We hire out television inspection equipment to drain contractors, whose crews work it hard and do not own it.
We need a tethered tracked crawler that carries a fixed, forward-looking camera and its lamp through sewer mains, behind our existing trucks and reels.

1. Quantity: 150 a year. This is a premium product; a day off hire costs us more than a dearer part.
2. It runs in round pipes of 203, 254, 305 and 381 mm bore and is delivered set for 254 mm. Our yard changes the setting with hand tools, power off.
3. Length with plugs fitted: 950 mm at most. Mass: 20 kg at most, as it is lowered down manholes.
4. On wet pipe it pulls at least 120 N on the tether, at 15 m/min or more, forward and back. Our reels hold 450 m.
5. If power is lost, the tracks must free themselves, so that the reel winds the unit back rolling, not skidding. A stuck unit is pulled with up to 900 N.
6. Supply arriving at the unit: two 120 V DC circuits, each limited to 2 A and one of them reversed from the truck, and 24 V DC; 300 W in all. The tether is 8.9 mm in diameter. The picture returns as composite video into 75 ohm.
7. IP68, under 10 m of water, in sewage and grit.
8. It takes the spares we stock: two-thirds-inch camera tubes in 38 mm yokes (131 mm long with the base), C-mount lenses up to 48 mm long, and 24 V 50 W MR16 bulbs.
9. A damaged track comes off and a spare goes on in 15 minutes in the yard. Worn treads can be renewed.
10. The maker is a jobbing machine shop. Large dedicated tools will not pay at this volume, and it cuts only plain cylindrical gears.

## Design

**What a round pipe does to the load**

The pipe steers the crawler, so steering is not needed. Its wall also wedges the tracks. In 254 mm pipe the treads meet the wall at about 42 degrees, so 17.7 kg presses with 17.7 x 9.81 / cos 42 = 234 N. At a friction of 0.6 that is 140 N of grip. The brief asks for 120 N, so mass is useful here, and the 20 kg limit caps it.

The worst loads are the reel's 900 N and a stalled motor with all its torque on one track.

**Finding room for a long camera**

Lens and camera tube take 48 + 131 = 179 mm. With a scan board and a recessed plug in line, the camera is 557 mm long and 79 mm in diameter.

- Ahead of the tracks, it would make the unit over 1.3 m long.
- On top of them, it would reach 86 + 79 = 165 mm. The crown of a 203 mm pipe is 179 mm above the treads, which leaves no room for a lamp.
- Between the tracks, its top is at 119.5 mm and the lamp's at 167.5 mm. That is the layout.

The camera lies in a 45 degree vee in a chassis bar 66 x 28 x 554 mm. The bar is brass, for ballast: it weighs about 4.0 kg, and aluminium would save 2.7 kg. The grip would then fall to about 119 N, just under the target.

**Four pipe sizes without a mechanism**

Sliding cross-members would change the width quickly, but their slides would sit in grit. Instead each track stands on two plain spacers: 22, 38, 60 or 81 mm long for the four pipes. Across these settings the wall lies at 40 to 47 degrees under the tread, so one 45 degree bevel serves them all.

Each track is a complete unit: a 6061 rail, an outer side plate, polyethylene guides and stainless ANSI 35 chain on 14-tooth sprockets 571.5 mm apart. The wall pushes each lower run inboard with about 78 N, and a wall on the guide takes this from the ends of the chain pins. The idler has 10 mm of adjustment.

**One motor for both tracks**

One turn of the sprocket moves the crawler 14 x 9.525 = 133 mm, so 126 rpm gives 16.8 m/min. At the slipping point the chain needs 140 N of grip plus about 40 N of guide friction, which is 180 N x 21.2 mm = 3.8 N m.

A 63 mm motor gives 0.3 N m continuously. Through a 37-tooth wheel on a two-start worm (18.5:1, about 72% efficient) that is 4.0 N m. Pulling the brief's 120 N takes 160 N x 21.2 mm = 3.4 N m. That the tracks slip before the motor overheats isn't shown: the 5% in hand rests on estimated friction and leaves out the seals' drag. This must be measured before release; if it takes more, the motor must grow. One worm stage also turns the drive through the right angle. Two motors would double the gears and seals, only to provide steering that the pipe makes useless.

The motor's circuit is set to 1.9 A, but the parts are sized for its full 2 A, at which the motor gives 0.76 N m, or 14 N m without losses. On one track that is 14 / 0.0214 = 654 N in the chain, and 101 MPa of shear in a 4 mm drive pin, where even soft stainless bears 0.58 x 205 = 119 MPa. Worm thrust is 14 / 0.0231 = 606 N, taken both ways by a double-row bearing. The bronze wheel is throated for line contact. The shop cannot cut that form, so the wheel is bought.

**Letting go when the power fails**

Left in gear, the tracks would have to turn the worm and motor backwards. Where friction locks the worm, they would skid home and wear their treads. So the wheel turns loose on the axle and drives it through a six-tooth dog clutch. A solenoid holds the clutch in; a 31 N spring throws it out when current stops.

The teeth have 6 degree ramps. Straight teeth would hold, but with a taut tether (3.8 N m) and a friction of 0.1 they need 21 N at the flanks plus 25 N at the dog's pin to part. That is more than the spring gives. With the ramps, flank friction nearly cancels and about 24 N remains.

Teeth often meet tip on tip. An engaging spring then yields 2.4 mm, so the plunger still closes. It works against 31 + 25 = 56 N, and the solenoid is ordered to hold 75 N.

**Keeping the sewage out**

Motor, gears, camera and lamp are separate sealed rooms, so one leak does not spread. O-rings seal the round joints, a gasket seals the gear cover, and pressure lip seals run on ground parts of the 420 stainless axle. Each glass lands on a flat seat with its O-ring in a groove 1.15 mm deep. The squeeze is (1.5 - 1.15) / 1.5 = 23%, however tight the threaded ring is. The motor's face is screwed to the floor of its can, which carries heat to the water without vents.

**Shapes that suit 150 a year**

Housings, tubes and shafts are milled or turned from bar and tube; the tracks' inner plates are laser-cut, with their fits finished on the mill. The tracks' dowelled plates have one round hole and one slot, so hole spacing may scatter. The main exception is the treads: 134 a crawler is 20,100 a year, which pays for a small rubber mould and a powder press tool for their steel inserts.

Motor, solenoid, chain, bearings, seals, glass, connectors and optics are bought. The three circuit boards are made for the job.

**Cables and the tow**

The tether ends in a moulded junction on the gearbox, with one lead to the motor and one to the camera; the lamp is fed from the camera plug. A wire bridle and mesh grip take the pull, so the cores do not. Each of the two M6 bridle screws sees 450 / 20.1 = 22 MPa. The far one crosses 18 mm of gear cover and would bend if its eyelet slipped, so at a friction of 0.15 it must be tightened to at least 450 / 0.15 = 3 kN, or 149 MPa. The four M5 screws under the gearbox see 900 / (4 x 14.2) = 16 MPa of shear. The bridle also pulls 21 mm below that joint, which adds about 30 MPa of tension in the rear pair. The softest stainless screws yield at 210 MPa.

**Building and yard work**

The gearbox is closed first, then joined to its motor and screwed to the chassis. Spacers and couplings follow, then the finished tracks, camera, lamp and leads. A track slides onto its coupling and is held by two M6 screws. A worn tread is renewed by drilling out two rivets.

**Against the brief**

The model that follows still lacks two changes named below, to the clutch and the motor board; it can't be released without both, nor before the trucks' 1.9 A setting is checked and the torque at which the tracks slip is measured.

- Pipe sizes: met for 254 mm as delivered. The other three need their own spacers, and the two larger ones their own couplings; with the shortest spacers the axle drives the sprockets directly. Changing them by hand, power off: met, with a 4 mm hex key and a 5 mm bar. In 203 mm pipe the lamp clears the crown by 11 mm.
- Length: met, 839 mm over the motor plug. Mass: met, 17.7 kg estimated.
- Speed: met, 16.8 m/min. Pull: 140 N by calculation, to be tested on wet pipe, as is the 450 m reach. In a flooded pipe buoyancy lowers it: the camera's sealed 2.5 litres alone cost about 20 N, and the other sealed rooms take it below 120 N. A question to the buyer: must the 120 N hold there too? The 20 kg limit leaves 2.3 kg for ballast, which adds at most 2.3 x 9.81 / cos 42 x 0.6 = 18 N. That falls short: by its outlines the whole unit displaces about 5.8 litres, which cost 46 N, and 140 - 46 + 18 = 112 N. A yes would need a higher mass limit, and a stronger motor too, as even at 20 kg slipping in a drained pipe takes 3.8 x 20 / 17.7 = 4.3 N m.
- Freeing without power: missed under a fully taut tether. Above a friction of about 0.11 the clutch may not part there, and the reel must ease off first; below that, it is to be tested. As the tracks must free themselves, the clutch needs a stronger spring, to be worked out for the highest friction that greased teeth and pin can show; the solenoid must grow with it. At a friction of 0.15 parting already takes 1.5 x (21 + 25) = 69 N, less the 22 N that the ramps give back, and 47 + 25 = 72 N leaves the present solenoid's 75 N almost nothing in hand.
- 900 N tow: the bridle and gearbox screws hold by calculation, the far bridle screw only if tightened as above; the whole path, with wire and grip, is to be tested.
- Power: 161 W in steady running. With the motor at the circuit's full 2 A it would be 305 W, 5 W too much, so the truck limits the motor's circuit to 1.9 A: 305 - 0.1 x 120 = 293 W, which leaves 7 W for the larger solenoid and its switching circuit. Met at that setting. Whether the existing trucks can be set to 1.9 A must be checked; with one that can't, it is missed by 5 W, and the motor board must limit the current itself.
- IP68 at 10 m: to be tested, with lamp temperature in a dry pipe.
- Stocked spares: met for 131 mm tubes in 38 mm yokes and for MR16 bulbs. A 48 mm lens ends 3 mm short of the window, but its front must enter a 38 mm bore. A question to the buyer: is any stocked lens wider? It would need a nose cap with a wider bore. Composite video: to be tested on the first boards.
- Track change: two screws; the 15 minutes are to be tested. Renewable treads: met.
- Cost: not costed.

I accept some weak spots. The solenoid's force is calculated and must be measured on the first one. The surface unit must cut the solenoid's current from 2 A to 0.3 A after 0.1 s, because nothing in the crawler does so in time. That one I can't accept: if the cut fails, 120 x 2 = 240 W heats a small sealed coil until it burns. The motor board must make the cut itself with a timed switching circuit, for which room has to be found. The glass rings are tightened by hand only.

design.py (build123d, millimetres) builds the pieces and their assembly, and ends with product, the parts list, where each made piece names the folder of its shop programs. Its other words: bodies: what moves as one, the first standing still; joins: how the copies of a body hold; joints: a tree, each at 0 in the pose drawn; after: joints that move first; holds_by: the pair that keeps a setting, or hand, or load; stops: copies that meet at the end of a range; couples: gears, screws, belts and cables; followers: pushed along until they touch; rolls: how it runs on the floor; springs: their two ends; cables: drawn only; order: each copy with the way it comes from, and how far; show: about six seconds of the product at work; along: threaded on before the wire is fixed; pushed: stays until it is moved on; yearly: how many are made in a year; spec: the ratings, loads, sizes and flows of such a product; drives: what moves each axis; tools: tool points with their payload. Part 1 of 4:

FILE: design.py
"""Tracked sewer inspection crawler: a tubular television camera and its lamp on two cleated chains, driven through a worm gear and a dog clutch."""
import math

from build123d import *


# Fits; clearances and interferences are on the shafts
RUN, WET_RUN, SLIP, BEARING_FIT, JOURNAL_FIT, BREAK, LEAD_IN = 0.05, 0.1, 0.06, 0.008, 0.009, 0.4, 0.5
HUB_PRESS, BUSH_PRESS = 0.045, 0.035  # twice IT7 at each size
BUSH_CLOSES = 0.03  # a bush is bored larger by what it loses when pressed in
CLEAR = {3: 3.4, 4: 4.5, 5: 5.5, 6: 6.6}
CSK_HEAD = 2.24  # ISO 10642 head, in diameters
THIN_CORD, THIN_GROOVE_W, THIN_GROOVE_H = 1.5, 2, 1.15  # O-ring and its groove
CORD, GROOVE_W, GROOVE_H = 2, 2.6, 1.55

# Chain, ANSI 35 with the M-2 tabs of ASME B29.1 on the outer links
PITCH, TEETH, RUN_LINKS = 9.525, 14, 60
ROLLER_D, CHAIN_PIN_D, CHAIN_PIN_L, CHAIN_INSIDE, CHAIN_WIDTH, LINK_T = 5.08, 3.58, 12, 4.78, 10, 1.27
INNER_LINK_H, OUTER_LINK_H, TAB_TOP = 9, 7.8, 14.5
RIVET_D, RIVET_HOLE, RIVET_UP = 2.5, 2.6, 9.5
WHEELBASE = RUN_LINKS * PITCH
PITCH_R = PITCH / 2 / math.sin(math.pi / TEETH)
AXLE_Z, TRACK_Y = 43, 78

# Cleat: a rubber wedge that meets the pipe wall, bonded to a steel insert that is riveted between the tabs
CLEAT_L, CLEAT_TIP_L, CLEAT_IN, CLEAT_OUT, CLEAT_SKIRT, CLEAT_HEEL, CLEAT_R = 18.4, 17.2, 5.5, 11.5, 12, 2, 1.5
CLEAT_BEVEL = 45  # it lies flat on the wall in each pipe, with 4 mm of rubber over the steel
CLEAT_TOP = AXLE_Z - PITCH_R
INSERT_L, INSERT_W, INSERT_FOOT, DOVETAIL_NECK, DOVETAIL_L, DOVETAIL_H, DOVETAIL_R = 17.2, 7.4, 5.5, 11, 13, 1.5, 0.4

# Track unit; x from the idler axis
PLATE_H, PLATE_T, PLATE_BEVEL, PLATE_BEVEL_ANGLE = 50.8, 5, 4.6, 30
PLATE_SCREWS = [(58, 0), (296, 0), (530, -6), (538, 6)]
MOUNT_X, MOUNT_DROP, MOUNT_SINK_D, MOUNT_SINK = (127, 430), 9, 11.5, 3
BOSS_D, BOSS_SINK, TENSION, SLOT_W = 31, 2.5, 10, 9.8
RAIL_FROM, RAIL_TO, RAIL_W, RAIL_H = 31, 544, 14, 21
RAIL_LUG_L, RAIL_LUG_H, INNER_H, BEARING_PLATE_NECK = 20, 3, 20, 530  # a lug under each track screw; the inner plates lie between the guides
RAIL_L, RAIL_MID = RAIL_TO - RAIL_FROM, (RAIL_FROM + RAIL_TO) / 2
GUIDE_X = sum(MOUNT_X) / 2
GUIDE_L, GUIDE_BAR, GUIDE_PITCH = 2 * (GUIDE_X - RAIL_FROM), 18, 98
GUIDE_SCREWS = [GUIDE_X + k * GUIDE_PITCH for k in range(-2, 3)]
GUIDE_FLOOR, GUIDE_RIB = PITCH_R - INNER_LINK_H / 2 - RAIL_H / 2, (INNER_LINK_H - ROLLER_D) / 2  # the floor carries the inner plates, and a rib between them the bushes
GUIDE_WEAR, GUIDE_SINK_D, GUIDE_TAP = 2.5, 8.2, 7  # the screws' heads lie so far under the floor
GUIDE_WALL, GUIDE_WALL_END, GUIDE_LEAD = CHAIN_PIN_L / 2 + 0.3, 8, 1.5  # the inboard wall takes the pipe's side thrust from the ends of the pins
GUIDE_FLARE, GUIDE_FLARE_ANGLE = 4, 30  # leads the sagging lower run in
GUIDE_RAMP, GUIDE_RAMP_ANGLE = 1.5, 30  # leads the chain on at both ends
GUIDE_NOTCH_L, GUIDE_NOTCH_H, GUIDE_WINDOW_H, GUIDE_WINDOW_Y, GUIDE_WINDOW_R = RAIL_LUG_L + 1, RAIL_LUG_H + 0.2, 9, GUIDE_WALL - 1, 2.5  # room for lugs and spacers
INNER_T, TENSION_SCREWS, BEARING_SCREWS, INNER_END, BEARING_PLATE_R = 5, (42, 74), (492, 518), 8, 17
LONG_DOWELS, SHORT_DOWELS, PLATE_DOWEL, STUB_PILOT, MOUNT_FIT = (50, 538), (90, 505), 3, 1.5, 6.2  # put the plates and their bearings in line
DOWEL_FLOAT = 1  # each plate has one round hole and one slot, so that its dowels' distance may scatter
R6_BORE, R6_D, R6_W, R6_RACE, R6_SEAT = 9.525, 22.225, 7.14, 13.5, 22.21  # R6 ball bearing, in an N7 seat
CLIP_GROOVE, CLIP_W, CLIP_BORE = 23, 1.1, 19  # DIN 472 22
TOOTH_W, TIP_R, HUB_D, HUB_HALF = 4.3, 23.7, 29, 5.9
SEAT_R, SEAT_ANGLE, FLANK_R = 2.6, 124, 12.5  # tooth gap of ISO 606, between its least and its greatest
TOOTH_LEAD, TOOTH_LEAD_H = 1, 4  # each side of a tooth tapers, to enter the chain
JOURNAL_D, HUB_END, HUB_IN, HUB_OUT, DRIVE_SEAT, DRIVE_SLOT_W, DRIVE_SLOT_L = 20, 20, 5.6, 6.5, -2.6, 4.2, 7  # the slot ends short of the bush
HUB_BUSH_D, HUB_FLANGE_D, HUB_FLANGE_T = 24, 28, 1
SHIM_D, SHIM_BORE, SHIM_NOSE, SHIM_FOOT = 13, 9.6, 1.4, 18  # its foot bridges the tension slot
AXLE_HEAD_D, AXLE_HEAD_H, AXLE_RIM, AXLE_CROWN_D, AXLE_KEY, AXLE_KEY_DEPTH = 20, 3, 1, 12, 5, 4
AXLE_SHANK, AXLE_THREAD, AXLE_THREAD_L = 20.5, 8, 14
SPACERS = {203: 22, 254: 38, 305: 60, 381: 81}  # length by pipe; with the shortest, the axle's pins drive the sprockets without couplings
SPACER_D, SPACER_L, SPACER_STUD, SPACER_TAP, TOMMY_D = 20, SPACERS[254], 10, 12, 5

# Chassis channel; x as on the vehicle
CHASSIS_FROM, CHASSIS_TO, CHASSIS_BOTTOM, CHASSIS_FLOOR, CHASSIS_TOP = -17, 537, 28, 40, 56
CHASSIS_W = 2 * (TRACK_Y - RAIL_W / 2 - SPACER_L)
WINDOWS, WINDOW_W = [(5, 170), (275, 495)], 28  # drains
CAMERA_SCREWS, CAMERA_SINK, CAMERA_TAP = (190, 255), 2, 11.5
LEAD_CLIP_X, LEAD_CLIP_Z, LEAD_CLIP_TAP, LEAD_CLIP_T, LEAD_CLIP_REACH, LAMP_LEAD_D = (350, 475), 41, 10, 1.6, 9, 6.5  # keep the lamp lead off the far track
SEAT_FROM, SEAT_PLAY, SEAT_CORNER, FOOT_SCREWS, FOOT_TAP = 505, 0.1, 4.5, [(x, y) for x in (516, 530) for y in (-12, 12)], 10

# Worm gear, 37 teeth on two starts
MODULE, WHEEL_TEETH, STARTS, CENTRES, PRESSURE_ANGLE, BACKLASH = 1.25, 37, 2, 32, 20, 0.1
WHEEL_R, WHEEL_W, WHEEL_RIM, WHEEL_BORE = MODULE * WHEEL_TEETH / 2, 8, 25, 20
WHEEL_HUB_FROM, WHEEL_HUB_TO = -5, 5.5
HOB_R = 9.5  # the throated wheel is a gear cutter's stock part; his hob is a little larger than the worm, and is fed straight in
WORM_R, WORM_L, WORM_NECK, WORM_COLLAR = CENTRES - WHEEL_R, 25, 13.5, 11
LEAD = STARTS * math.pi * MODULE
WHEEL_HELIX = math.degrees(math.atan(LEAD / (2 * math.pi * HOB_R)))
WORM_ROOT_GAP = math.pi * MODULE / 2 + BACKLASH - 2.5 * MODULE * math.tan(math.radians(PRESSURE_ANGLE))
FRONT_BEARING, REAR_BEARING = (8, 19, 6, 11.5), (10, 26, 12, 15.5)  # 698 and 3000: bore, outside, width, inner race
FRONT_SEAT, FRONT_JOURNAL, WORM_FLOAT = 18.99, 7.995, 0.3  # N7 and h5: the worm floats in the front bearing, and the rear one takes its thrust both ways
WORM_CLIP, SEAT_CLIP = (9.6, 1.1, 13, 1), (27.2, 1.3, 23, 1.2)  # DIN 471 10 and DIN 472 26: groove, its width, free edge, thickness
WORM_FRONT, WORM_REAR, WORM_END, TANG_W, TANG_L, TANG_PLAY = -21.5, 18, 38.5, 3, 5, 0.2
CLIPS_X = WORM_REAR + REAR_BEARING[2]

# Cross axle and dog clutch; y as on the vehicle
AXLE_D, AXLE_HALF, AXLE_PIN_Y, COLLAR_D, COLLAR_PLAY, COLLAR_TO, END_PLAY = 12, 50, 46, 16, 0.15, 24, 0.1
AXLE_END_D, AXLE_STEP, AXLE_TAPER = 11, 41, 1.5  # the ends pass the seals' lips untouched, and float in couplings whose crossed pins take up an offset
PIN_D, PIN_L, SPREAD, COUPLING_PLAY = 4, 20, SPACER_L - SPACERS[203], 0.5
BUSH_D, BUSH_L, BUSH_FLANGE_D, BUSH_FLANGE_T = 16, 6, 20, 1.4
SEAL_D, SEAL_W = 22, 6  # lip seal 12 x 22 x 6
DOGS, DOG_ANGLE, DOG_RAMP, DOG_IN, DOG_OUT, DOG_H, DOG_GAP, DOG_LEAD = 6, 26, 6, 16, 21, 2.6, 0.8, 0.3  # the ramps lock themselves under torque, yet ease the parting under a taut tether
DOG_RIM, DOG_FLANGE, DOG_HUB, DOG_NECK, DOG_GROOVE, DOG_BACK, DOG_RECESS, DOG_SHIFT = 21.5, 12.5, 16, 12, 3.6, 21.5, 21, 2.5
DOG_PIN_D, DOG_PIN_L, DOG_PIN_Y, DOG_PIN_PLAY, DOG_SLOT_L = 5, 30, 12, 0.2, 35  # a solid pin: its grooves grip inside the collar, and its ends keep their size
DOG_FACE, DOG_FLOOR = WHEEL_HUB_TO + DOG_GAP + DOG_H, DOG_PIN_Y + DOG_PIN_D / 2 + DOG_PIN_PLAY
FORK_Y, FORK_T, FORK_PLAY, FORK_THROAT, FORK_R, FORK_ARM, FORK_EYE, FORK_SWING = 16, 5, 0.1, 16.7, 21, 15.5, 5.5, 8
FINGER_W, FINGER_T, FINGER_GAP, PIVOT_AT, PIVOT_D, PIVOT_L = 4, 3, 24.6, 20, 3, 40
PIVOT_Y = FORK_Y + FORK_T / 2
ROD_D, ROD_FROM, ROD_TO, ROD_SPIGOT, ROD_TAP, ROD_VENT, SHIFT = 8, -8.5, 0, 5.2, 8, 1.5, 3.5  # the chamfer behind the rod vents its bore into the leads' port
SHOULDER_D, SHOULDER_L, SHOULDER_THREAD_L, SHOULDER_HEAD_D, SHOULDER_HEAD_H = 4, 16, 7, 7, 3  # shoulder screw 4 x 16, M3
FORK_HOLE, RIDGE_W, RIDGE_H, RIDGE_RELIEF, RIDGE_Y = 5.3, 1.5, 0.8, 5, FORK_Y + FORK_T  # the fork rocks under the screw's head on a ridge
ENGAGE_D, ENGAGE_WIRE, ENGAGE_COILS, ENGAGE_FREE = 7.6, 1, 9, 21  # 17 N; it gives 2.4 mm while the dogs stand tip on tip, so that the plunger always closes
SPRING_D, SPRING_WIRE, SPRING_COILS, SPRING_FREE, SPRING_FOOT, SPRING_SEAT, SPRING_ROOM = 6.8, 0.9, 9, 22, RIDGE_Y + SHOULDER_HEAD_H, 36, 7.5  # 31 N; it parts the dogs

# Gear housing; x and z from the cross axle
BOX_FRONT, BOX_REAR, BOX_TOP, BOX_BOTTOM, BOX_STEP, BOX_CORNER = -61.5, 44.5, 70, -32, -33.5, 6
BOX_HALF, FLANGE_HALF, FLARE_FROM, FLARE_TO, SHOULDER_R = 20, 38, -5.5, 16.5, 44
FLARE_R = 10.5  # the crease keeps the cutter's radius
BOX_FOOT = CHASSIS_FLOOR - AXLE_Z
WHEEL_ROOM, FORK_ROOM, FORK_FLOOR, WORM_ROOM, WORM_ROOM_POINT, BEARING_RELIEF, SEAL_FACE_D = 25.5, 1.5, 11.5, 21.5, 118, 15, 30
ROOM_POINT = (WORM_ROOM - FRONT_SEAT) / 2 / math.tan(math.radians(WORM_ROOM_POINT / 2))
WHEEL_FLOOR = WHEEL_HUB_FROM - END_PLAY - BUSH_FLANGE_T
SPIGOT_D, SPIGOT_STEP, LOCK_D, SPIGOT_L, LOCK_X, LOCK_L, LOCK_ACCESS = 56, 4, 60, 11, 41, 8, 5  # the O-ring passes the set screws' holes in the wider bore
SPIGOT_X = BOX_REAR - SPIGOT_L
SPIGOT_RELIEF = 0.3  # the can seats on its shoulder alone, and its spigot stands clear of the floor
SPIGOT_FLOOR = SPIGOT_X - SPIGOT_RELIEF
ROD_AT = (-28.5, 37)
ROD_REACH, ROD_ANGLE = math.hypot(*ROD_AT), math.degrees(math.atan2(ROD_AT[1], ROD_AT[0]))
SOLENOID_D, SOLENOID_L, SOLENOID_FLANGE, SOLENOID_FLANGE_T, SOLENOID_SEAT, SOLENOID_SEAL = 24, 22, 28.6, 2.5, 7, 23
GLAND_THREAD, GLAND_D, GLAND_H = 30, 34, 4
POCKET_R, POCKET_W, POCKET_DEPTH, POCKET_END, PLUG_ANGLE, EARTH_ANGLE, CLOCK_ANGLE = 20.5, 10, 15, 50, 135, 100, 225  # about the worm: solenoid plug, slack, earth screw and dowel
POCKET_X = SPIGOT_X - POCKET_DEPTH
LEAD_WAY_D, LEAD_WAY_Y, LEAD_PORT, LEAD_PORT_L, LEAD_PORT_DEPTH = 5, -7.5, (-28.5, 44.5), 7, 8.5  # the way ends in an open slot, where it is deburred
COVER_OUTLINE = [(-33, BOX_BOTTOM), (31, BOX_BOTTOM), (31, 33), (-6, 33), (-14, 53), (-44, 53), (-44, 21), (-33, 14)]
COVER_SCREWS, COVER_DOWELS, BRIDLE_AT = [(-27, -26), (25, 20), (-18.5, 46.5), (-38, 25)], [(-28, -15), (14, 28)], (24, -24)
GREASE_PLUG = (12, -13)  # fills and drains
GASKET_T, GASKET_SET, COVER_GAP, COVER_SINK_D, COVER_SINK, COVER_TAP, DOWEL_L = 1.5, 1.2, 0.5, 8, 4.5, 8, 12
LAND_W, LAND_PLAY, DOWEL_SLIP = 1.25, 0.3, 0.03  # a land round each screw seats the cover and sets the gasket's squeeze
COVER_Y = BOX_HALF + GASKET_SET
COVER_T, COVER_FLOOR = FLANGE_HALF - COVER_Y, COLLAR_TO + END_PLAY + BUSH_FLANGE_T
BRIDLE_TAP, EYELET_T, EYELET_REACH = 13, 2, 26

# Motor can; z from the front of its spigot
CAN_D, CAN_BORE, CAN_L, CAN_FLOOR, CAN_SEAL_AT, LOCK_GROOVE_W, LOCK_GROOVE_H = 76, 70, 107, 17, 0.8, 4.2, 1
MOTOR_D, MOTOR_L, MOTOR_PAD, MOTOR_PILOT, MOTOR_SHAFT, MOTOR_BOLTS_R = 63, 75, 3, 18, 8, 22  # its pilot alone centres it, and its face gives its heat to the can's floor
MOTOR_SCREWS_R, MOTOR_TAP, MOTOR_HOLE, MOTOR_SINK_D, MOTOR_SINK, SEAL_WASHER_T = 18, 10, 4.3, 8.4, 5.5, 1  # each screw's head lies on a bonded washer
WIRE_POCKET_R, WIRE_POCKET_D, WIRE_POCKET_DEPTH = 27.5, 14, 3  # leads the solenoid's cores under the motor's face into the gap round its shell
MOTOR_SEAL_AT, LUG_T, LUG_REACH = 5.5, 0.8, 13
FEED_D, FEED_L, FEED_COLLAR, FEED_COLLAR_H, FEED_BORE, FEED_DEPTH, FEED_PLUG_L = 8, 9, 9.5, 2, 5.5, 5, 7  # the solenoid's connector
PILLAR_L, BOARD_T, MOTOR_BOARD_D, MOTOR_BOARD_WAY, MOTOR_BOARD_FLAT = 16, 1.6, 60, 8, 17.3
HEADER_PITCH, PLUGGED = 2.5, 9.8  # JST XH, and its height with the plug in
MOTOR_HEADERS = {"supply": (-11, 9), "motor": (0, -12), "solenoid": (-12, 20)}
BACK_T, BACK_R, BACK_SPIGOT, BACK_RECESS = 5, 3, 8, 61
CROWN_T, CROWN_D, CROWN_FOOT = 9, 57, 69  # room for the plugs and their wires
BACK_FLOOR = CAN_FLOOR + MOTOR_L + BOARD_T + PILLAR_L - CAN_L
MOTOR_SOCKET_AT, VALVE_AT, VALVE_THREAD = (10, 11), (9, -17), 8

# Connectors: M14 x 1 bulkhead, M16 x 1 locking ring
SOCKET_THREAD, SOCKET_TAIL, SOCKET_HEX, SOCKET_HEX_H, SOCKET_BARREL, SOCKET_BORE, SOCKET_DEPTH = 14, 6, 17, 4, 16, 11, 8
SOCKET_H, LAMP_SOCKET_H, RING_D, RING_L, RING_GRIP, PLUG_D = 14, 33, 19, 18, 8, 14
ELBOW_UP, ELBOW_OUT, BOOT_L, SLEEVE_D, SLEEVE_L, SLEEVE_DROOP = 16, 24, 24, 9.5, 44, 8

# Cable junction on top of the gearbox; x from the middle of its bend
JUNCTION_X, JUNCTION_T, JUNCTION_R, JUNCTION_LEG, JUNCTION_EDGE, STEM_L, STEM_W, STEM_ANGLE = 586, 12, 14, 22, 4, 16, 10, 130
STUB_D, FERRULE_D, FERRULE_L = 11, 12, 7
LEG_L = JUNCTION_LEG + FERRULE_L + 1
TETHER_D, MOTOR_LEAD_D, CAMERA_LEAD_D, SPLICE_D, JACKET_OUT = 8.9, 8, 6, 6.5, 2
LIMITER_D, LIMITER_L, JUNCTION_WEB, WEB_T, JUNCTION_TAP = 6, 4, 20.5, 4.5, 7.5  # the screw stands in a web, far from the cores, and tightens on a sleeve
BED_DEPTH, BED_PLAY = 3.5, 0.3  # the junction lies in a groove, which keeps it from turning
WEB_FOOT = BED_DEPTH - JUNCTION_T / 2

# Camera; x as on the vehicle
CAMERA_Z, TUBE_D, TUBE_BORE, NOSE_D = 80, 79, 68, 76
NOSE_X, TUBE_X, SLEEVE_FROM, SLEEVE_TO, CAMERA_END = -54, -48, 171, 274, 503
JOINT_SEAL, JOINT_SEAL_L, JOINT_THREAD, JOINT_PITCH, JOINT_L, JOINT_RELIEF = 72, 8, 70, 1.5, 18, 3
SLEEVE_BORE = 46
REAR_COLLAR, REAR_COLLAR_L = 71, 11  # the rear tube slides on; the O-ring passes its screws' holes in the wider bore
REAR_SCREW_AT, REAR_SCREW_ANGLES, REAR_SCREW_SINK, REAR_SCREW_TAP = 6, (50, 210, 310), 0.3, 8  # unevenly spaced, so that the tube fits one way only
WINDOW_THREAD, WINDOW_RING_L, WINDOW_BORE, WINDOW_BEVEL, WINDOW_D, WINDOW_T, APERTURE, WINDOW_SEAL = 48, 5, 39, 2.5, 46, 6, 38, 40
NOSE_HOLES_R, PURGE_ANGLE, SPANNER_ANGLE, SPANNER_D, SPANNER_DEPTH, KEY_SLOT_W, KEY_SLOT_H = 30, -76, 20, 3, 4, 2, 1
CAP_X, CAP_T, CAP_CLIP_GROOVE, CAP_CLIP_T, CAMERA_SOCKET_AT = 447, 13, 75, 2.5, (20, 4)  # DIN 472 72
CAP_SEAL, CAP_SEAL_L, CAP_SEAL_AT = 69, 7, 2  # the O-ring passes the circlip's groove untouched
CAP_PIN_D, CAP_PIN_L, CAP_PIN_AT, CAP_PIN_DEPTH, CAP_SLOT_W, CAP_SLOT_LEAD = 3, 8, 10, 5, 3.1, 1  # a dowel clocks the cap; it finds its slot in view, before the O-ring drags
GUARD_Y, GUARD_OPEN = 16, 466.5  # the tube's far side is open, for the fingers that turn the plug's ring
TRAY_T, TRAY_W, TRAY_DROP, TRAY_DISC, TRAY_HOLE, TRAY_SCREW_Y, TRAY_TAP = 2, 44, 21, 66, 24, 28, 8
STEADY_X, STEADY_T, STEADY_TOP, STEADY_FLOOR, STEADY_GAP, STEADY_R, STEADY_LEAD = 442, 8, 16, 10, 50, 6, 1.5  # centres the rear tray's end in the tube
HOLDER_X, HOLDER_T, HOLDER_D, HOLDER_SCREW_Y, HOLDER_TAP = (22, 106), 10, 67.6, 17, 7.5
YOKE_X, YOKE_D, YOKE_L, LENS_D, LENS_L, C_MOUNT = 8, 38, 105, 36, 48, 25.4
VIDEO_BOARD, SCAN_BOARD, SCAN_X, SCAN_HOLES, STANDOFF_L, STANDOFF_D = (110, 42), (130, 44), 372, (110, 34), 8, 4.2
SCAN_HEADERS, VIDEO_HEADERS = {"supply": (58, 0), "tube": (-58, 0), "video": (-50, 5)}, {"supply": (49.5, 0), "target": (-49.5, 0)}
FRONT_TRAY_L, REAR_TRAY_L = SLEEVE_FROM - JOINT_L - HOLDER_X[0] + 8, STEADY_X + STEADY_T / 2 - SLEEVE_TO - JOINT_L

# Lamp; heights from the bulb's axis
LAMP_Z, BEZEL_X, LAMP_X, LAMP_END = 139, -82, -57, 13
BEZEL_D, BEZEL_FLANGE_T, BODY_R, BODY_DROP, EAR_R, BODY_UNDER, BODY_EDGE = 56, 7, 37, 8.5, 5, 22, 2.5
EAR_Y, EAR_TAP, SADDLE_DROP = BODY_R - EAR_R, 11, LAMP_Z - CAMERA_Z
FLUTES, FLUTE_STEP, FLUTE_D, FLUTE_L, FLUTE_SINK = 15, 14.5, 4, 44, 0.8
FOOT_HALF, FOOT_DROP, FOOT_L, APRON_T, APRON_R = 30, 32, 27, 2.5, 30.5
LAMP_THREAD, LAMP_RING_L, LAMP_RING_BORE, GLASS_D, GLASS_T, LAMP_APERTURE, LAMP_SEAL = 52, 3, 45, 50, 4, 43, 45
BULB_D, BULB_RIM, BULB_L, BULB_PINS, BULB_PIN_L = 50.5, 2, 39, 5.3, 6.5  # MR16, GU5.3
MIRROR, MIRROR_FACETS = [(22, 0), (19.5, 7), (16, 13), (12, 17.5), (7, 21)], 12  # the bulb's faceted reflector: radius and depth of each course
BULB_SEAT, BULB_ROOM, CUSHION_BORE, CUSHION_CORD, CUSHION_SET = 9.5, 51.2, 46, 2.5, 2  # a soft ring holds the bulb by its rim
LAMP_CAVITY, LAMP_CAVITY_LEAD, LAMP_FLOOR, LAMP_WAY = 35, 3, 35, 8
BULB_HOLDER_D, BULB_HOLDER_L, BULB_HOLDER_FOOT, BULB_SCREWS_Y = 17, 10, 3, 12  # it stands 1.5 behind the bulb's base, and the pins slide in it
BEZEL_SEAL_AT, BEZEL_LEAD, BEZEL_LEAD_ANGLE = 3, 2, 15  # the O-ring lies in a groove of the body's spigot, and the bezel's mouth leads it in
LAMP_SPIGOT_L = LAMP_X - BEZEL_X - BULB_SEAT - BULB_RIM - CUSHION_SET
BAND_X, BAND_W, BAND_T, BAND_BEND, BAND_FLAT, BAND_SCREW_Z = -47, 13, 0.8, 1, 1.2, 33
BAND_GAP, BAND_EAR, BAND_BOLT_DROP = 2, 52, 47


# Sketches that several pieces share
def half_section(*corners):
    """The outline of a turned piece from (radius, z) corners; a third number chamfers that corner."""
    points = []
    for before, corner, after in zip(corners[-1:] + corners[:-1], corners, corners[1:] + corners[:1]):
        here = Vector(*corner[:2])
        points += [here + (Vector(*other[:2]) - here).normalized() * corner[2] for other in (before, after)] if len(corner) > 2 else [here]
    with BuildSketch(Plane.XZ) as section:
        with BuildLine():
            Polyline(*points, close=True)
        make_face()
    return section.sketch


def groove(r, floor, z, width):
    """The corners of a groove in a cylinder, going from z by width."""
    return (r, z), (floor, z), (floor, z + width), (r, z + width)


def seat(d, depth):
    """A bore into -z, with a lead-in."""
    with BuildPart() as bore:
        revolve(half_section((0, -depth), (d / 2, -depth), (d / 2, -LEAD_IN), (d / 2 + LEAD_IN, 0), (0, 0)), Axis.Z)
    return bore.part


def dowel_slot():
    with BuildSketch() as slot:
        SlotCenterToCenter(DOWEL_FLOAT, PIN_D + DOWEL_SLIP)
    return slot.sketch


def slot_seat(depth):
    """A dowel's slot into -z, close across x and free along it, with a lead-in."""
    with BuildPart() as slot:
        extrude(dowel_slot(), -depth)
        with BuildSketch(Plane.XY.offset(-LEAD_IN)):
            add(dowel_slot())
        extrude(amount=LEAD_IN, taper=-45)
    return slot.part


def belt_round(a, ra, b, rb):
    """Two circles and the tangents between them."""
    way = (Vector(*b) - Vector(*a))
    turn = math.degrees(math.acos((ra - rb) / way.length))
    out = [way.normalized().rotate(Axis.Z, side * turn) for side in (1, -1)]
    with BuildSketch() as hull:
        with BuildLine():
            ThreePointArc(Vector(*a) + out[0] * ra, Vector(*a) - way.normalized() * ra, Vector(*a) + out[1] * ra)
            Line(Vector(*a) + out[1] * ra, Vector(*b) + out[1] * rb)
            ThreePointArc(Vector(*b) + out[1] * rb, Vector(*b) + way.normalized() * rb, Vector(*b) + out[0] * rb)
            Line(Vector(*b) + out[0] * rb, Vector(*a) + out[0] * ra)
        make_face()
    return hull.sketch


def polar(r, angle):
    return r * math.cos(math.radians(angle)), r * math.sin(math.radians(angle))


def facing(at, axis, across=None):
    """A place whose z runs along axis."""
    return Location(Plane(at, x_dir=across, z_dir=axis) if across else Plane(at, z_dir=axis))


def sprocket_outline():
    """ANSI 35 teeth: a seat for each bush, and convex flanks that leave it on its tangents."""
    middle, way = Vector(0, PITCH_R), Vector(*polar(1, 270 - SEAT_ANGLE / 2))
    foot, centre = middle + way * SEAT_R, middle + way * (SEAT_R + FLANK_R)
    spread = math.degrees(math.acos((centre.length**2 + TIP_R**2 - FLANK_R**2) / (2 * centre.length * TIP_R)))
    tip = centre.normalized().rotate(Axis.Z, -spread) * TIP_R
    with BuildSketch() as teeth:
        with BuildLine():
            for k in range(TEETH):
                at = lambda point, side=1, gap=k: Vector(side * point.X, point.Y).rotate(Axis.Z, 360 * gap / TEETH)
                RadiusArc(at(tip, -1), at(foot, -1), -FLANK_R)
                ThreePointArc(at(foot, -1), at(middle - Vector(0, SEAT_R)), at(foot))
                RadiusArc(at(foot), at(tip), -FLANK_R)
                RadiusArc(at(tip), at(tip, -1, k + 1), -TIP_R)
        make_face()
    return teeth.sketch


def dog_wedge():
    """The root of one dog; its flanks are radial at the height where the two sets of dogs meet."""
    apex = -(DOG_H + DOG_GAP) / 2 * math.tan(math.radians(DOG_RAMP)) / math.sin(math.radians(DOG_ANGLE / 2))
    with BuildSketch() as wedge:
        with Locations((apex, 0)):
            Polygon((0, 0), polar(1.5 * DOG_OUT, -DOG_ANGLE / 2), polar(1.5 * DOG_OUT, DOG_ANGLE / 2), align=None)
    return wedge.sketch


def dog_teeth():
    """They stand on z = 0."""
    with BuildPart() as dog:
        extrude(dog_wedge(), DOG_H, taper=DOG_RAMP)
        add(ring(2 * DOG_IN, 2 * DOG_OUT, DOG_H), mode=Mode.INTERSECT)
        chamfer(dog.edges().filter_by(GeomType.LINE).group_by(Axis.Z)[-1], DOG_LEAD)
    with BuildPart() as dogs:
        with PolarLocations(0, DOGS):
            add(dog.part)
    return dogs.part


def chain_pins():
    """The pins of one chain, from the top of the idler forward and round."""
    half = [Vector(*polar(PITCH_R, 90 + 360 * k / TEETH)) for k in range(TEETH // 2)] + [Vector(k * PITCH, -PITCH_R) for k in range(RUN_LINKS)]
    return half + [Vector(WHEELBASE, 0) - pin for pin in half]


def chain_links():
    """The middle of each link, with y pointing out of the loop; the even ones are outer links."""
    pins = chain_pins()
    return [Location((a + b) / 2, math.degrees(math.atan2(a.Y - b.Y, a.X - b.X))) for a, b in zip(pins, pins[1:] + pins[:1])]


# Track units: x along the track, z outward from the middle of the chain
def make_side_plate_left():
    with BuildPart() as plate:
        with BuildSketch():
            SlotCenterPoint((WHEELBASE / 2, 0), (0, 0), PLATE_H)
            SlotCenterToCenter(TENSION, SLOT_W, mode=Mode.SUBTRACT)
        extrude(amount=PLATE_T)
        with BuildSketch(Plane.YZ.offset(-PLATE_H)):  # the lower edge is bevelled to clear the pipe
            Polygon((-PLATE_H / 2 + PLATE_BEVEL, PLATE_T), (-PLATE_H / 2 - 1, PLATE_T), (-PLATE_H / 2 - 1, PLATE_T - (PLATE_BEVEL + 1) * math.tan(math.radians(PLATE_BEVEL_ANGLE))), align=None)
        extrude(amount=WHEELBASE + 2 * PLATE_H, dir=(1, 0, 0), mode=Mode.SUBTRACT)
        with Locations((0, 0, PLATE_T)):
            Hole(BOSS_D / 2, BOSS_SINK)
            with Locations(*PLATE_SCREWS, (WHEELBASE, 0)):
                CounterSinkHole(CLEAR[4] / 2, 4 * CSK_HEAD / 2, counter_sink_angle=90)
            with Locations(*[(x, -MOUNT_DROP) for x in MOUNT_X]):
                CounterBoreHole(CLEAR[6] / 2, MOUNT_SINK_D / 2, MOUNT_SINK)
        with Locations(facing((LONG_DOWELS[0], 0, 0), (0, 0, -1), (1, 0, 0))):
            add(slot_seat(PLATE_DOWEL + 0.5), mode=Mode.SUBTRACT)
        with Locations(facing((LONG_DOWELS[1], 0, 0), (0, 0, -1))):
            add(seat(PIN_D + DOWEL_SLIP, PLATE_DOWEL + 0.5), mode=Mode.SUBTRACT)
        with Locations(facing((WHEELBASE, 0, 0), (0, 0, -1))):
            add(seat(SHIM_D, STUB_PILOT), mode=Mode.SUBTRACT)
    return plate.part


def make_side_plate_right():
    with BuildPart() as plate:
        add(make_side_plate_left())
        mirror(about=Plane.XZ, mode=Mode.REPLACE)
    return plate.part


def make_rail():
    with BuildPart() as rail:
        with Locations((RAIL_MID, 0)):
            Box(RAIL_L, RAIL_H, RAIL_W)
        with Locations(*[(x, -RAIL_H / 2) for x in MOUNT_X]):
            Box(RAIL_LUG_L, 2 * RAIL_LUG_H, RAIL_W)
        with Locations(*PLATE_SCREWS):
            Hole(4 / 2)
        with Locations(*[(x, 0) for x in TENSION_SCREWS + BEARING_SCREWS]):
            Hole(5 / 2)
        with Locations(*[(x, 0) for x in LONG_DOWELS + SHORT_DOWELS]):
            Hole(PIN_D / 2)
        with Locations(*[(x, -MOUNT_DROP) for x in MOUNT_X]):
            Hole(MOUNT_FIT / 2)
        with Locations(*[facing((x, side * RAIL_H / 2, 0), (0, side, 0)) for x in GUIDE_SCREWS for side in (1, -1)]):
            Hole(3 / 2, GUIDE_TAP)
    return rail.part


def guide_wall():
    """Seen from the chain; its ends lead the pins on."""
    with BuildSketch() as wall:
        with Locations((0, GUIDE_WALL)):
            Rectangle(GUIDE_L - 2 * GUIDE_WALL_END, GUIDE_BAR - RAIL_W / 2 - GUIDE_WALL, align=(Align.CENTER, Align.MIN))
        chamfer(wall.vertices().group_by(Axis.Y)[0], GUIDE_LEAD)
    return wall.sketch


def guide_windows():
    """The track spacers reach under the wall."""
    with BuildSketch() as windows:
        with Locations(*[(x - GUIDE_X, GUIDE_WINDOW_Y) for x in MOUNT_X]):
            RectangleRounded(GUIDE_NOTCH_L, GUIDE_NOTCH_L / 2, GUIDE_WINDOW_R, align=(Align.CENTER, Align.MIN))
    return windows.sketch


def make_chain_guide():
    """x from its middle, y inboard from the middle of the chain, z from the rail's edge."""
    with BuildPart() as guide:
        with Locations((0, -RAIL_W / 2)):
            Box(GUIDE_L, GUIDE_BAR, GUIDE_FLOOR, align=(Align.CENTER, Align.MIN, Align.MIN))
        Box(GUIDE_L, TOOTH_W, GUIDE_FLOOR + GUIDE_RIB, align=(Align.CENTER, Align.CENTER, Align.MIN))
        chamfer(guide.edges().filter_by(Axis.X).group_by(Axis.Z)[-1], BREAK)
        with BuildSketch(Plane.XZ):
            run = (GUIDE_RAMP + GUIDE_RIB) / math.tan(math.radians(GUIDE_RAMP_ANGLE))
            Polygon((GUIDE_L / 2, GUIDE_FLOOR - GUIDE_RAMP), (GUIDE_L / 2, GUIDE_FLOOR + GUIDE_RIB), (GUIDE_L / 2 - run, GUIDE_FLOOR + GUIDE_RIB), align=None)
            mirror(about=Plane.YZ)
        extrude(amount=GUIDE_BAR, dir=(0, 1, 0), both=True, mode=Mode.SUBTRACT)
        extrude(guide_wall(), GUIDE_BAR)
        with BuildSketch(Plane.YZ):
            Polygon((GUIDE_WALL, GUIDE_BAR - GUIDE_FLARE), (GUIDE_WALL + GUIDE_FLARE * math.tan(math.radians(GUIDE_FLARE_ANGLE)), GUIDE_BAR), (GUIDE_WALL, GUIDE_BAR), align=None)
        extrude(amount=GUIDE_L / 2, both=True, mode=Mode.SUBTRACT)
        with Locations(*[(x - GUIDE_X, 0) for x in MOUNT_X]):
            Box(GUIDE_NOTCH_L, 2 * GUIDE_BAR, 2 * GUIDE_NOTCH_H, mode=Mode.SUBTRACT)
        extrude(guide_windows(), GUIDE_WINDOW_H, mode=Mode.SUBTRACT)
        with Locations(*[(x - GUIDE_X, 0, GUIDE_FLOOR) for x in GUIDE_SCREWS]):
            Hole(GUIDE_SINK_D / 2, GUIDE_WEAR)
            with Locations((0, 0, -GUIDE_WEAR)):
                CounterSinkHole(CLEAR[3] / 2, 3 * CSK_HEAD / 2, counter_sink_angle=90)
    return guide.part


def make_tension_plate():
    with BuildPart() as plate:
        with BuildSketch() as outline:
            SlotCenterPoint((0, 0), (TENSION / 2, 0), INNER_H)
            Rectangle(SHORT_DOWELS[0] + INNER_END, INNER_H, align=(Align.MIN, Align.CENTER))
            fillet(outline.vertices().group_by(Axis.X)[-1], 3)
            SlotCenterToCenter(TENSION, SLOT_W, mode=Mode.SUBTRACT)
            with Locations(*[(x, 0) for x in TENSION_SCREWS]):
                Circle(CLEAR[5] / 2, mode=Mode.SUBTRACT)
        extrude(amount=INNER_T)
        with Locations((LONG_DOWELS[0], 0, INNER_T)):
            add(seat(PIN_D + DOWEL_SLIP, INNER_T), mode=Mode.SUBTRACT)
        with Locations((SHORT_DOWELS[0], 0, INNER_T)):
            add(slot_seat(INNER_T), mode=Mode.SUBTRACT)
    return plate.part


def bearing_plate_outline():
    with BuildSketch() as outline:
        add(belt_round((0, 0), BEARING_PLATE_R, (BEARING_PLATE_NECK - WHEELBASE, 0), INNER_H / 2))
        with Locations(((BEARING_SCREWS[0] - WHEELBASE) / 2, 0)):
            SlotCenterToCenter(WHEELBASE - BEARING_SCREWS[0], INNER_H)
        with Locations(*[(x - WHEELBASE, 0) for x in BEARING_SCREWS]):
            Circle(CLEAR[5] / 2, mode=Mode.SUBTRACT)
    return outline.sketch


def make_bearing_plate():
    with BuildPart() as plate:
        extrude(bearing_plate_outline(), INNER_T)
        with Locations((0, 0, INNER_T)):
            add(seat(HUB_BUSH_D, INNER_T), mode=Mode.SUBTRACT)
        with Locations((LONG_DOWELS[1] - WHEELBASE, 0, INNER_T)):
            add(seat(PIN_D + DOWEL_SLIP, INNER_T), mode=Mode.SUBTRACT)
        with Locations((SHORT_DOWELS[1] - WHEELBASE, 0, INNER_T)):
            add(slot_seat(INNER_T), mode=Mode.SUBTRACT)
    return plate.part


def flanged_bush(shaft, d, length, flange_d, flange_t):
    bore = shaft + BUSH_CLOSES
    return half_section((bore / 2, -length, 0.3), (d / 2, -length, BREAK), (d / 2, 0), (flange_d / 2, 0), (flange_d / 2, flange_t), (bore / 2, flange_t, 0.3))


def make_hub_bush():
    with BuildPart() as bush:
        revolve(flanged_bush(JOURNAL_D, HUB_BUSH_D + HUB_PRESS, INNER_T, HUB_FLANGE_D, HUB_FLANGE_T), Axis.Z)
    return bush.part


def r6_seat(floor, mouth):
    """From the mouth inward: circlip groove, seat and shoulder."""
    r = R6_SEAT / 2
    return (r, mouth, 0.3), *groove(r, CLIP_GROOVE / 2, floor + R6_W + CLIP_W, -CLIP_W), (r, floor), (CLIP_BORE / 2, floor)


def tooth_section():
    half = [(HUB_D / 2 - 1, TOOTH_W / 2), (TIP_R - TOOTH_LEAD_H, TOOTH_W / 2), (TIP_R + TOOTH_LEAD_H / 4, TOOTH_W / 2 - 1.25 * TOOTH_LEAD)]
    return half_section(*[(r, -z) for r, z in half], *half[::-1])


def make_drive_sprocket():
    journal = (JOURNAL_D - WET_RUN) / 2
    with BuildPart() as sprocket:
        extrude(sprocket_outline(), TOOTH_W, both=True)
        revolve(tooth_section(), Axis.Z, mode=Mode.INTERSECT)
        revolve(half_section((AXLE_D / 2, -HUB_END, BREAK), (journal, -HUB_END, BREAK), (journal, -HUB_IN), (HUB_D / 2, -HUB_IN, BREAK), (HUB_D / 2, HUB_OUT, BREAK),
                             *r6_seat(DRIVE_SEAT, HUB_OUT), (CLIP_BORE / 2, DRIVE_SEAT - 1), (AXLE_D / 2, DRIVE_SEAT - 1)), Axis.Z)
        with BuildSketch(Plane.XY.offset(-HUB_END)):
            Rectangle(HUB_D, DRIVE_SLOT_W)
        extrude(amount=DRIVE_SLOT_L, mode=Mode.SUBTRACT)
    return sprocket.part


def make_idler():
    with BuildPart() as idler:
        extrude(sprocket_outline(), TOOTH_W, both=True)
        revolve(tooth_section(), Axis.Z, mode=Mode.INTERSECT)
        revolve(half_section((CLIP_BORE / 2, -HUB_HALF), (HUB_D / 2, -HUB_HALF, BREAK), (HUB_D / 2, HUB_HALF, BREAK), *r6_seat(-R6_W / 2, HUB_HALF)), Axis.Z)
    return idler.part


def make_idler_axle():
    shank, end = (R6_BORE - 0.01) / 2, -AXLE_SHANK - AXLE_THREAD_L
    with BuildPart() as axle:
        revolve(half_section((0, end), (AXLE_THREAD / 2, end, 0.8), *groove(AXLE_THREAD / 2, 3.1, -AXLE_SHANK - 2.5, 2.5)[:3], (shank, -AXLE_SHANK, BREAK), (shank, 0),
                             (AXLE_HEAD_D / 2, 0), (AXLE_HEAD_D / 2, AXLE_RIM), (AXLE_CROWN_D / 2, AXLE_HEAD_H), (0, AXLE_HEAD_H)), Axis.Z)
        with BuildSketch(Plane.XY.offset(AXLE_HEAD_H)):
            RegularPolygon(AXLE_KEY / 2, 6, major_radius=False)
        extrude(amount=-AXLE_KEY_DEPTH, mode=Mode.SUBTRACT)
        with Locations((0, 0, AXLE_HEAD_H)):
            Hole(AXLE_KEY / 2 - 0.05, AXLE_KEY_DEPTH + 1)
    return axle.part


def make_idler_spacer():
    length = (RAIL_W - R6_W) / 2
    with BuildPart() as spacer:
        revolve(half_section((SHIM_BORE / 2, 0), (SHIM_D / 2, 0), (SHIM_D / 2, SHIM_NOSE), (SHIM_FOOT / 2, SHIM_NOSE), (SHIM_FOOT / 2, length), (SHIM_BORE / 2, length)), Axis.Z)
    return spacer.part


def make_stub_axle():
    journal, collar, pilot, end = (R6_BORE + BEARING_FIT) / 2, DRIVE_SEAT + R6_W, (SHIM_D - DOWEL_SLIP) / 2, RAIL_W / 2 + STUB_PILOT
    with BuildPart() as stub:
        revolve(half_section((4 / 2, DRIVE_SEAT), (journal, DRIVE_SEAT, BREAK), (journal, collar), (pilot, collar), (pilot, end, 0.3), (4 / 2, end)), Axis.Z)
    return stub.part


def make_cleat_insert():
    with BuildPart() as insert:
        with BuildSketch() as side:
            half = [(INSERT_L / 2, INSERT_FOOT), (INSERT_L / 2, TAB_TOP), (DOVETAIL_NECK / 2, TAB_TOP), (DOVETAIL_L / 2, TAB_TOP + DOVETAIL_H)]
            Polygon(*half, *[(-x, y) for x, y in half[::-1]], align=None)
            fillet(side.vertices().group_by(Axis.Y)[0], CLEAT_R)
            fillet(side.vertices().group_by(Axis.Y)[-1], DOVETAIL_R)
            with Locations((-PITCH / 2, RIVET_UP), (PITCH / 2, RIVET_UP)):
                Circle(RIVET_HOLE / 2, mode=Mode.SUBTRACT)
        extrude(amount=INSERT_W / 2, both=True)
    return insert.part

def make_cleat():
    """It sits on the tabs, and its skirt covers the outer one."""
    inside, heel = CHAIN_WIDTH / 2 + 0.2, CLEAT_SKIRT + CLEAT_HEEL
    toe = CLEAT_OUT - (CLEAT_TOP - heel) / math.tan(math.radians(CLEAT_BEVEL))
    with BuildPart() as cleat:
        with BuildSketch(Plane.XY.offset(-CLEAT_IN)) as side:
            Polygon((-CLEAT_L / 2, CLEAT_SKIRT), (CLEAT_L / 2, CLEAT_SKIRT), (CLEAT_TIP_L / 2, CLEAT_TOP), (-CLEAT_TIP_L / 2, CLEAT_TOP), align=None)
            fillet(side.vertices().group_by(Axis.Y)[-1], CLEAT_R)
        extrude(amount=CLEAT_IN + CLEAT_OUT)
        with BuildSketch(Plane.YZ):
            Polygon((heel, CLEAT_OUT), (CLEAT_TOP, toe), (CLEAT_TOP, CLEAT_OUT), align=None)
            Polygon((CLEAT_SKIRT, -CLEAT_IN), (TAB_TOP, -CLEAT_IN), (TAB_TOP, inside), (CLEAT_SKIRT, inside), align=None)
        extrude(amount=CLEAT_L, both=True, mode=Mode.SUBTRACT)
        add(make_cleat_insert(), mode=Mode.SUBTRACT)
    return cleat.part


def make_chain():
    links = chain_links()
    with BuildSketch() as tab:
        SlotCenterToCenter(PITCH, OUTER_LINK_H)
        Rectangle(PITCH + OUTER_LINK_H, TAB_TOP, align=(Align.CENTER, Align.MIN))
        with Locations((-PITCH / 2, RIVET_UP), (PITCH / 2, RIVET_UP)):
            Circle(RIVET_HOLE / 2, mode=Mode.SUBTRACT)
    with BuildPart() as outer_link:
        with BuildSketch(Plane.XY.offset(CHAIN_WIDTH / 2 - LINK_T), Plane.XY.offset(-CHAIN_WIDTH / 2)):
            add(tab.sketch)
        extrude(amount=LINK_T)
        with Locations((-PITCH / 2, 0), (PITCH / 2, 0)):
            Cylinder(CHAIN_PIN_D / 2, CHAIN_PIN_L)
    with BuildPart() as inner_link:
        with BuildSketch(Plane.XY.offset(CHAIN_INSIDE / 2), Plane.XY.offset(-CHAIN_INSIDE / 2 - LINK_T)):
            SlotCenterToCenter(PITCH, INNER_LINK_H)
        extrude(amount=LINK_T)
        with Locations((-PITCH / 2, 0), (PITCH / 2, 0)):
            Cylinder(ROLLER_D / 2, CHAIN_INSIDE)
    with BuildPart() as chain:
        add([place * (inner_link if k % 2 else outer_link).part for k, place in enumerate(links)], clean=False)
    return chain.part


def make_track_spacer():
    with BuildPart() as spacer:
        revolve(half_section((0, 0), (SPACER_D / 2, 0, 0.8), (SPACER_D / 2, SPACER_L, 0.8), (0, SPACER_L)), Axis.Z)
        with Locations((0, 0, 0), (0, 0, SPACER_L)):
            Hole(6 / 2, SPACER_TAP)
        with Locations(facing((0, 0, SPACER_L / 2), (1, 0, 0))):  # for the bar that tightens it
            Hole(TOMMY_D / 2)
    return spacer.part


def make_coupling():
    """z from the axle's pin outward."""
    mouth, floor = PIN_D / 2 + 1 - DRIVE_SLOT_L, AXLE_HALF - AXLE_PIN_Y + COUPLING_PLAY
    shoulder, end, spigot = TRACK_Y - HUB_END - AXLE_PIN_Y - COUPLING_PLAY, SPREAD + AXLE_HALF - AXLE_PIN_Y, AXLE_END_D / 2
    with BuildPart() as coupling:
        revolve(half_section((0, floor), (AXLE_D / 2, floor), (AXLE_D / 2, mouth, BREAK), (JOURNAL_D / 2, mouth, BREAK), (JOURNAL_D / 2, shoulder, BREAK), (spigot, shoulder), (spigot, end, 0.6), (0, end)), Axis.Z)
        with BuildSketch(Plane.XY.offset(mouth)):
            Rectangle(DRIVE_SLOT_W, HUB_D)
        extrude(amount=DRIVE_SLOT_L, mode=Mode.SUBTRACT)
        with Locations(facing((0, 0, SPREAD), (1, 0, 0))):
            Hole(PIN_D / 2)
    return coupling.part


def vee_half_width(z):
    """Where the channel's 45 degree flanks, which carry the camera, lie at the height z."""
    return z - CAMERA_Z + TUBE_D / 2 * math.sqrt(2)


def make_chassis():
    """x as on the vehicle, z from the underside."""
    floor, top = CHASSIS_FLOOR - CHASSIS_BOTTOM, CHASSIS_TOP - CHASSIS_BOTTOM
    low, high = vee_half_width(CHASSIS_FLOOR), vee_half_width(CHASSIS_TOP)
    with BuildPart() as chassis:
        with BuildSketch(Plane.YZ.offset(CHASSIS_FROM)):
            Polygon((-CHASSIS_W / 2, 0), (CHASSIS_W / 2, 0), (CHASSIS_W / 2, top), (high, top), (low, floor), (-low, floor), (-high, top), (-CHASSIS_W / 2, top), align=None)
        extrude(amount=CHASSIS_TO - CHASSIS_FROM)
        chamfer(chassis.edges().filter_by(Plane.YZ), BREAK)
        with BuildSketch(Plane.XY.offset(floor)):
            with Locations((SEAT_FROM, 0)):
                RectangleRounded(2 * (CHASSIS_TO - SEAT_FROM), 2 * (BOX_HALF + SEAT_PLAY), SEAT_CORNER, align=(Align.MIN, Align.CENTER))
        extrude(amount=top, mode=Mode.SUBTRACT)
        with BuildSketch():
            for start, end in WINDOWS:
                with Locations(((start + end) / 2, 0)):
                    SlotOverall(end - start, WINDOW_W)
        extrude(amount=floor, mode=Mode.SUBTRACT)
        with Locations(*[facing((x, 0, 0), (0, 0, -1)) for x in CAMERA_SCREWS]):
            CounterBoreHole(CLEAR[6] / 2, MOUNT_SINK_D / 2, CAMERA_SINK)
        with Locations(*FOOT_SCREWS):
            Hole(CLEAR[5] / 2)
        with Locations(*[facing((x, side * CHASSIS_W / 2, AXLE_Z - MOUNT_DROP - CHASSIS_BOTTOM), (0, side, 0)) for x in MOUNT_X for side in (1, -1)]):
            Hole(6 / 2, SPACER_TAP)
        with Locations(*[facing((x, CHASSIS_W / 2, LEAD_CLIP_Z - CHASSIS_BOTTOM), (0, 1, 0)) for x in LEAD_CLIP_X]):
            Hole(4 / 2, LEAD_CLIP_TAP)
    return chassis.part


# Gearbox
def far_side(y):
    """Sketches here have the vehicle's x and z, and grow toward -y."""
    return Plane.XZ.offset(-y)


def fork_room():
    return belt_round((0, 0), FORK_ARM + FORK_ROOM, ROD_AT, FORK_EYE + FORK_ROOM)


def pivot_slot():
    with BuildSketch() as slot:
        with Locations(polar(PIVOT_AT, ROD_ANGLE)):
            SlotCenterToCenter(PIVOT_L, PIVOT_D, rotation=ROD_ANGLE + 90)
    return slot.sketch


def cover_room():
    with BuildSketch() as room:
        Circle(FORK_R + FORK_ROOM)
        add(fork_room())
    return room.sketch


def gear_room():
    with BuildSketch() as room:
        Circle(WHEEL_ROOM)
        add(fork_room())
        add(pivot_slot())
    return room.sketch


def cover_outline():
    with BuildSketch() as outline:
        Polygon(*COVER_OUTLINE, align=None)
        fillet(outline.vertices(), BOX_CORNER)
    return outline.sketch


def cover_lands(play=0):
    with BuildSketch() as lands:
        with Locations(*COVER_SCREWS):
            Circle(CLEAR[4] / 2 + LAND_W + play)
        with Locations(BRIDLE_AT):
            Circle(CLEAR[6] / 2 + LAND_W + play)
    return lands.sketch


def pivot_land():
    """It closes the slots in which the fork's pivot lies."""
    with BuildSketch() as land:
        with Locations(polar(PIVOT_AT, ROD_ANGLE)):
            SlotCenterToCenter(PIVOT_L, PIVOT_D - 2 * LAND_PLAY, rotation=ROD_ANGLE + 90)
    return land.sketch


def lead_pocket():
    """About the worm's axis."""
    with BuildSketch() as pocket:
        SlotArc(CenterArc((0, 0), POCKET_R, POCKET_END, PLUG_ANGLE - POCKET_END, mode=Mode.PRIVATE), POCKET_W)
    return pocket.sketch


def on_pocket(x, angle, r=POCKET_R):
    return Vector(x, *polar(r, angle)) + Vector(0, 0, CENTRES)


def lead_way():
    """From the floor of the pocket to the port under the solenoid."""
    return on_pocket(POCKET_X, PLUG_ANGLE), Vector(LEAD_PORT[0] + LEAD_PORT_L / 2, LEAD_WAY_Y, LEAD_PORT[1])


def worm_bore():
    """z as the housing's x: the seats of both bearings, with the worm's room between them; the drill's point leads into the front seat."""
    front, rear, room, mouth = FRONT_SEAT / 2, REAR_BEARING[1] / 2, WORM_ROOM / 2, WORM_FRONT + FRONT_BEARING[2]
    return half_section((0, WORM_FRONT - 1), (BEARING_RELIEF / 2, WORM_FRONT - 1), (BEARING_RELIEF / 2, WORM_FRONT), (front, WORM_FRONT), (front, mouth), (room, mouth + ROOM_POINT), (room, WORM_REAR), (rear, WORM_REAR),
                        *groove(rear, SEAT_CLIP[0] / 2, CLIPS_X, SEAT_CLIP[1]), (rear, SPIGOT_FLOOR - LEAD_IN), (rear + LEAD_IN, SPIGOT_FLOOR), (0, SPIGOT_FLOOR))


def housing_plan():
    half = [(BOX_FRONT, BOX_HALF), (FLARE_FROM, BOX_HALF), (FLARE_TO, FLANGE_HALF), (BOX_REAR, FLANGE_HALF)]
    with BuildSketch() as plan:
        Polygon(*[(x, -y) for x, y in half], *half[::-1], align=None)
        fillet(plan.vertices().group_by(Axis.X)[1], FLARE_R)
    return plan.sketch


def junction_bed():
    """The groove for the junction and its stem, as far as the cutter runs; x from the cross axle."""
    with BuildSketch() as bed:
        with Locations((JUNCTION_X + JUNCTION_R - WHEELBASE, 0)):
            SlotCenterPoint((JUNCTION_LEG, 0), (0, 0), 2 * JUNCTION_R + JUNCTION_T + 2 * BED_PLAY)
            SlotCenterPoint((JUNCTION_LEG, 0), (0, 0), 2 * JUNCTION_R - JUNCTION_T - 2 * BED_PLAY, mode=Mode.SUBTRACT)
            with Locations((JUNCTION_LEG, 0)):
                Rectangle(4 * JUNCTION_LEG, 4 * JUNCTION_R, align=(Align.MIN, Align.CENTER), mode=Mode.SUBTRACT)
        with Locations((JUNCTION_X - WHEELBASE, 0)):
            SlotCenterPoint(polar(STEM_L, STEM_ANGLE), (0, 0), STEM_W + 2 * BED_PLAY)
    return bed.sketch
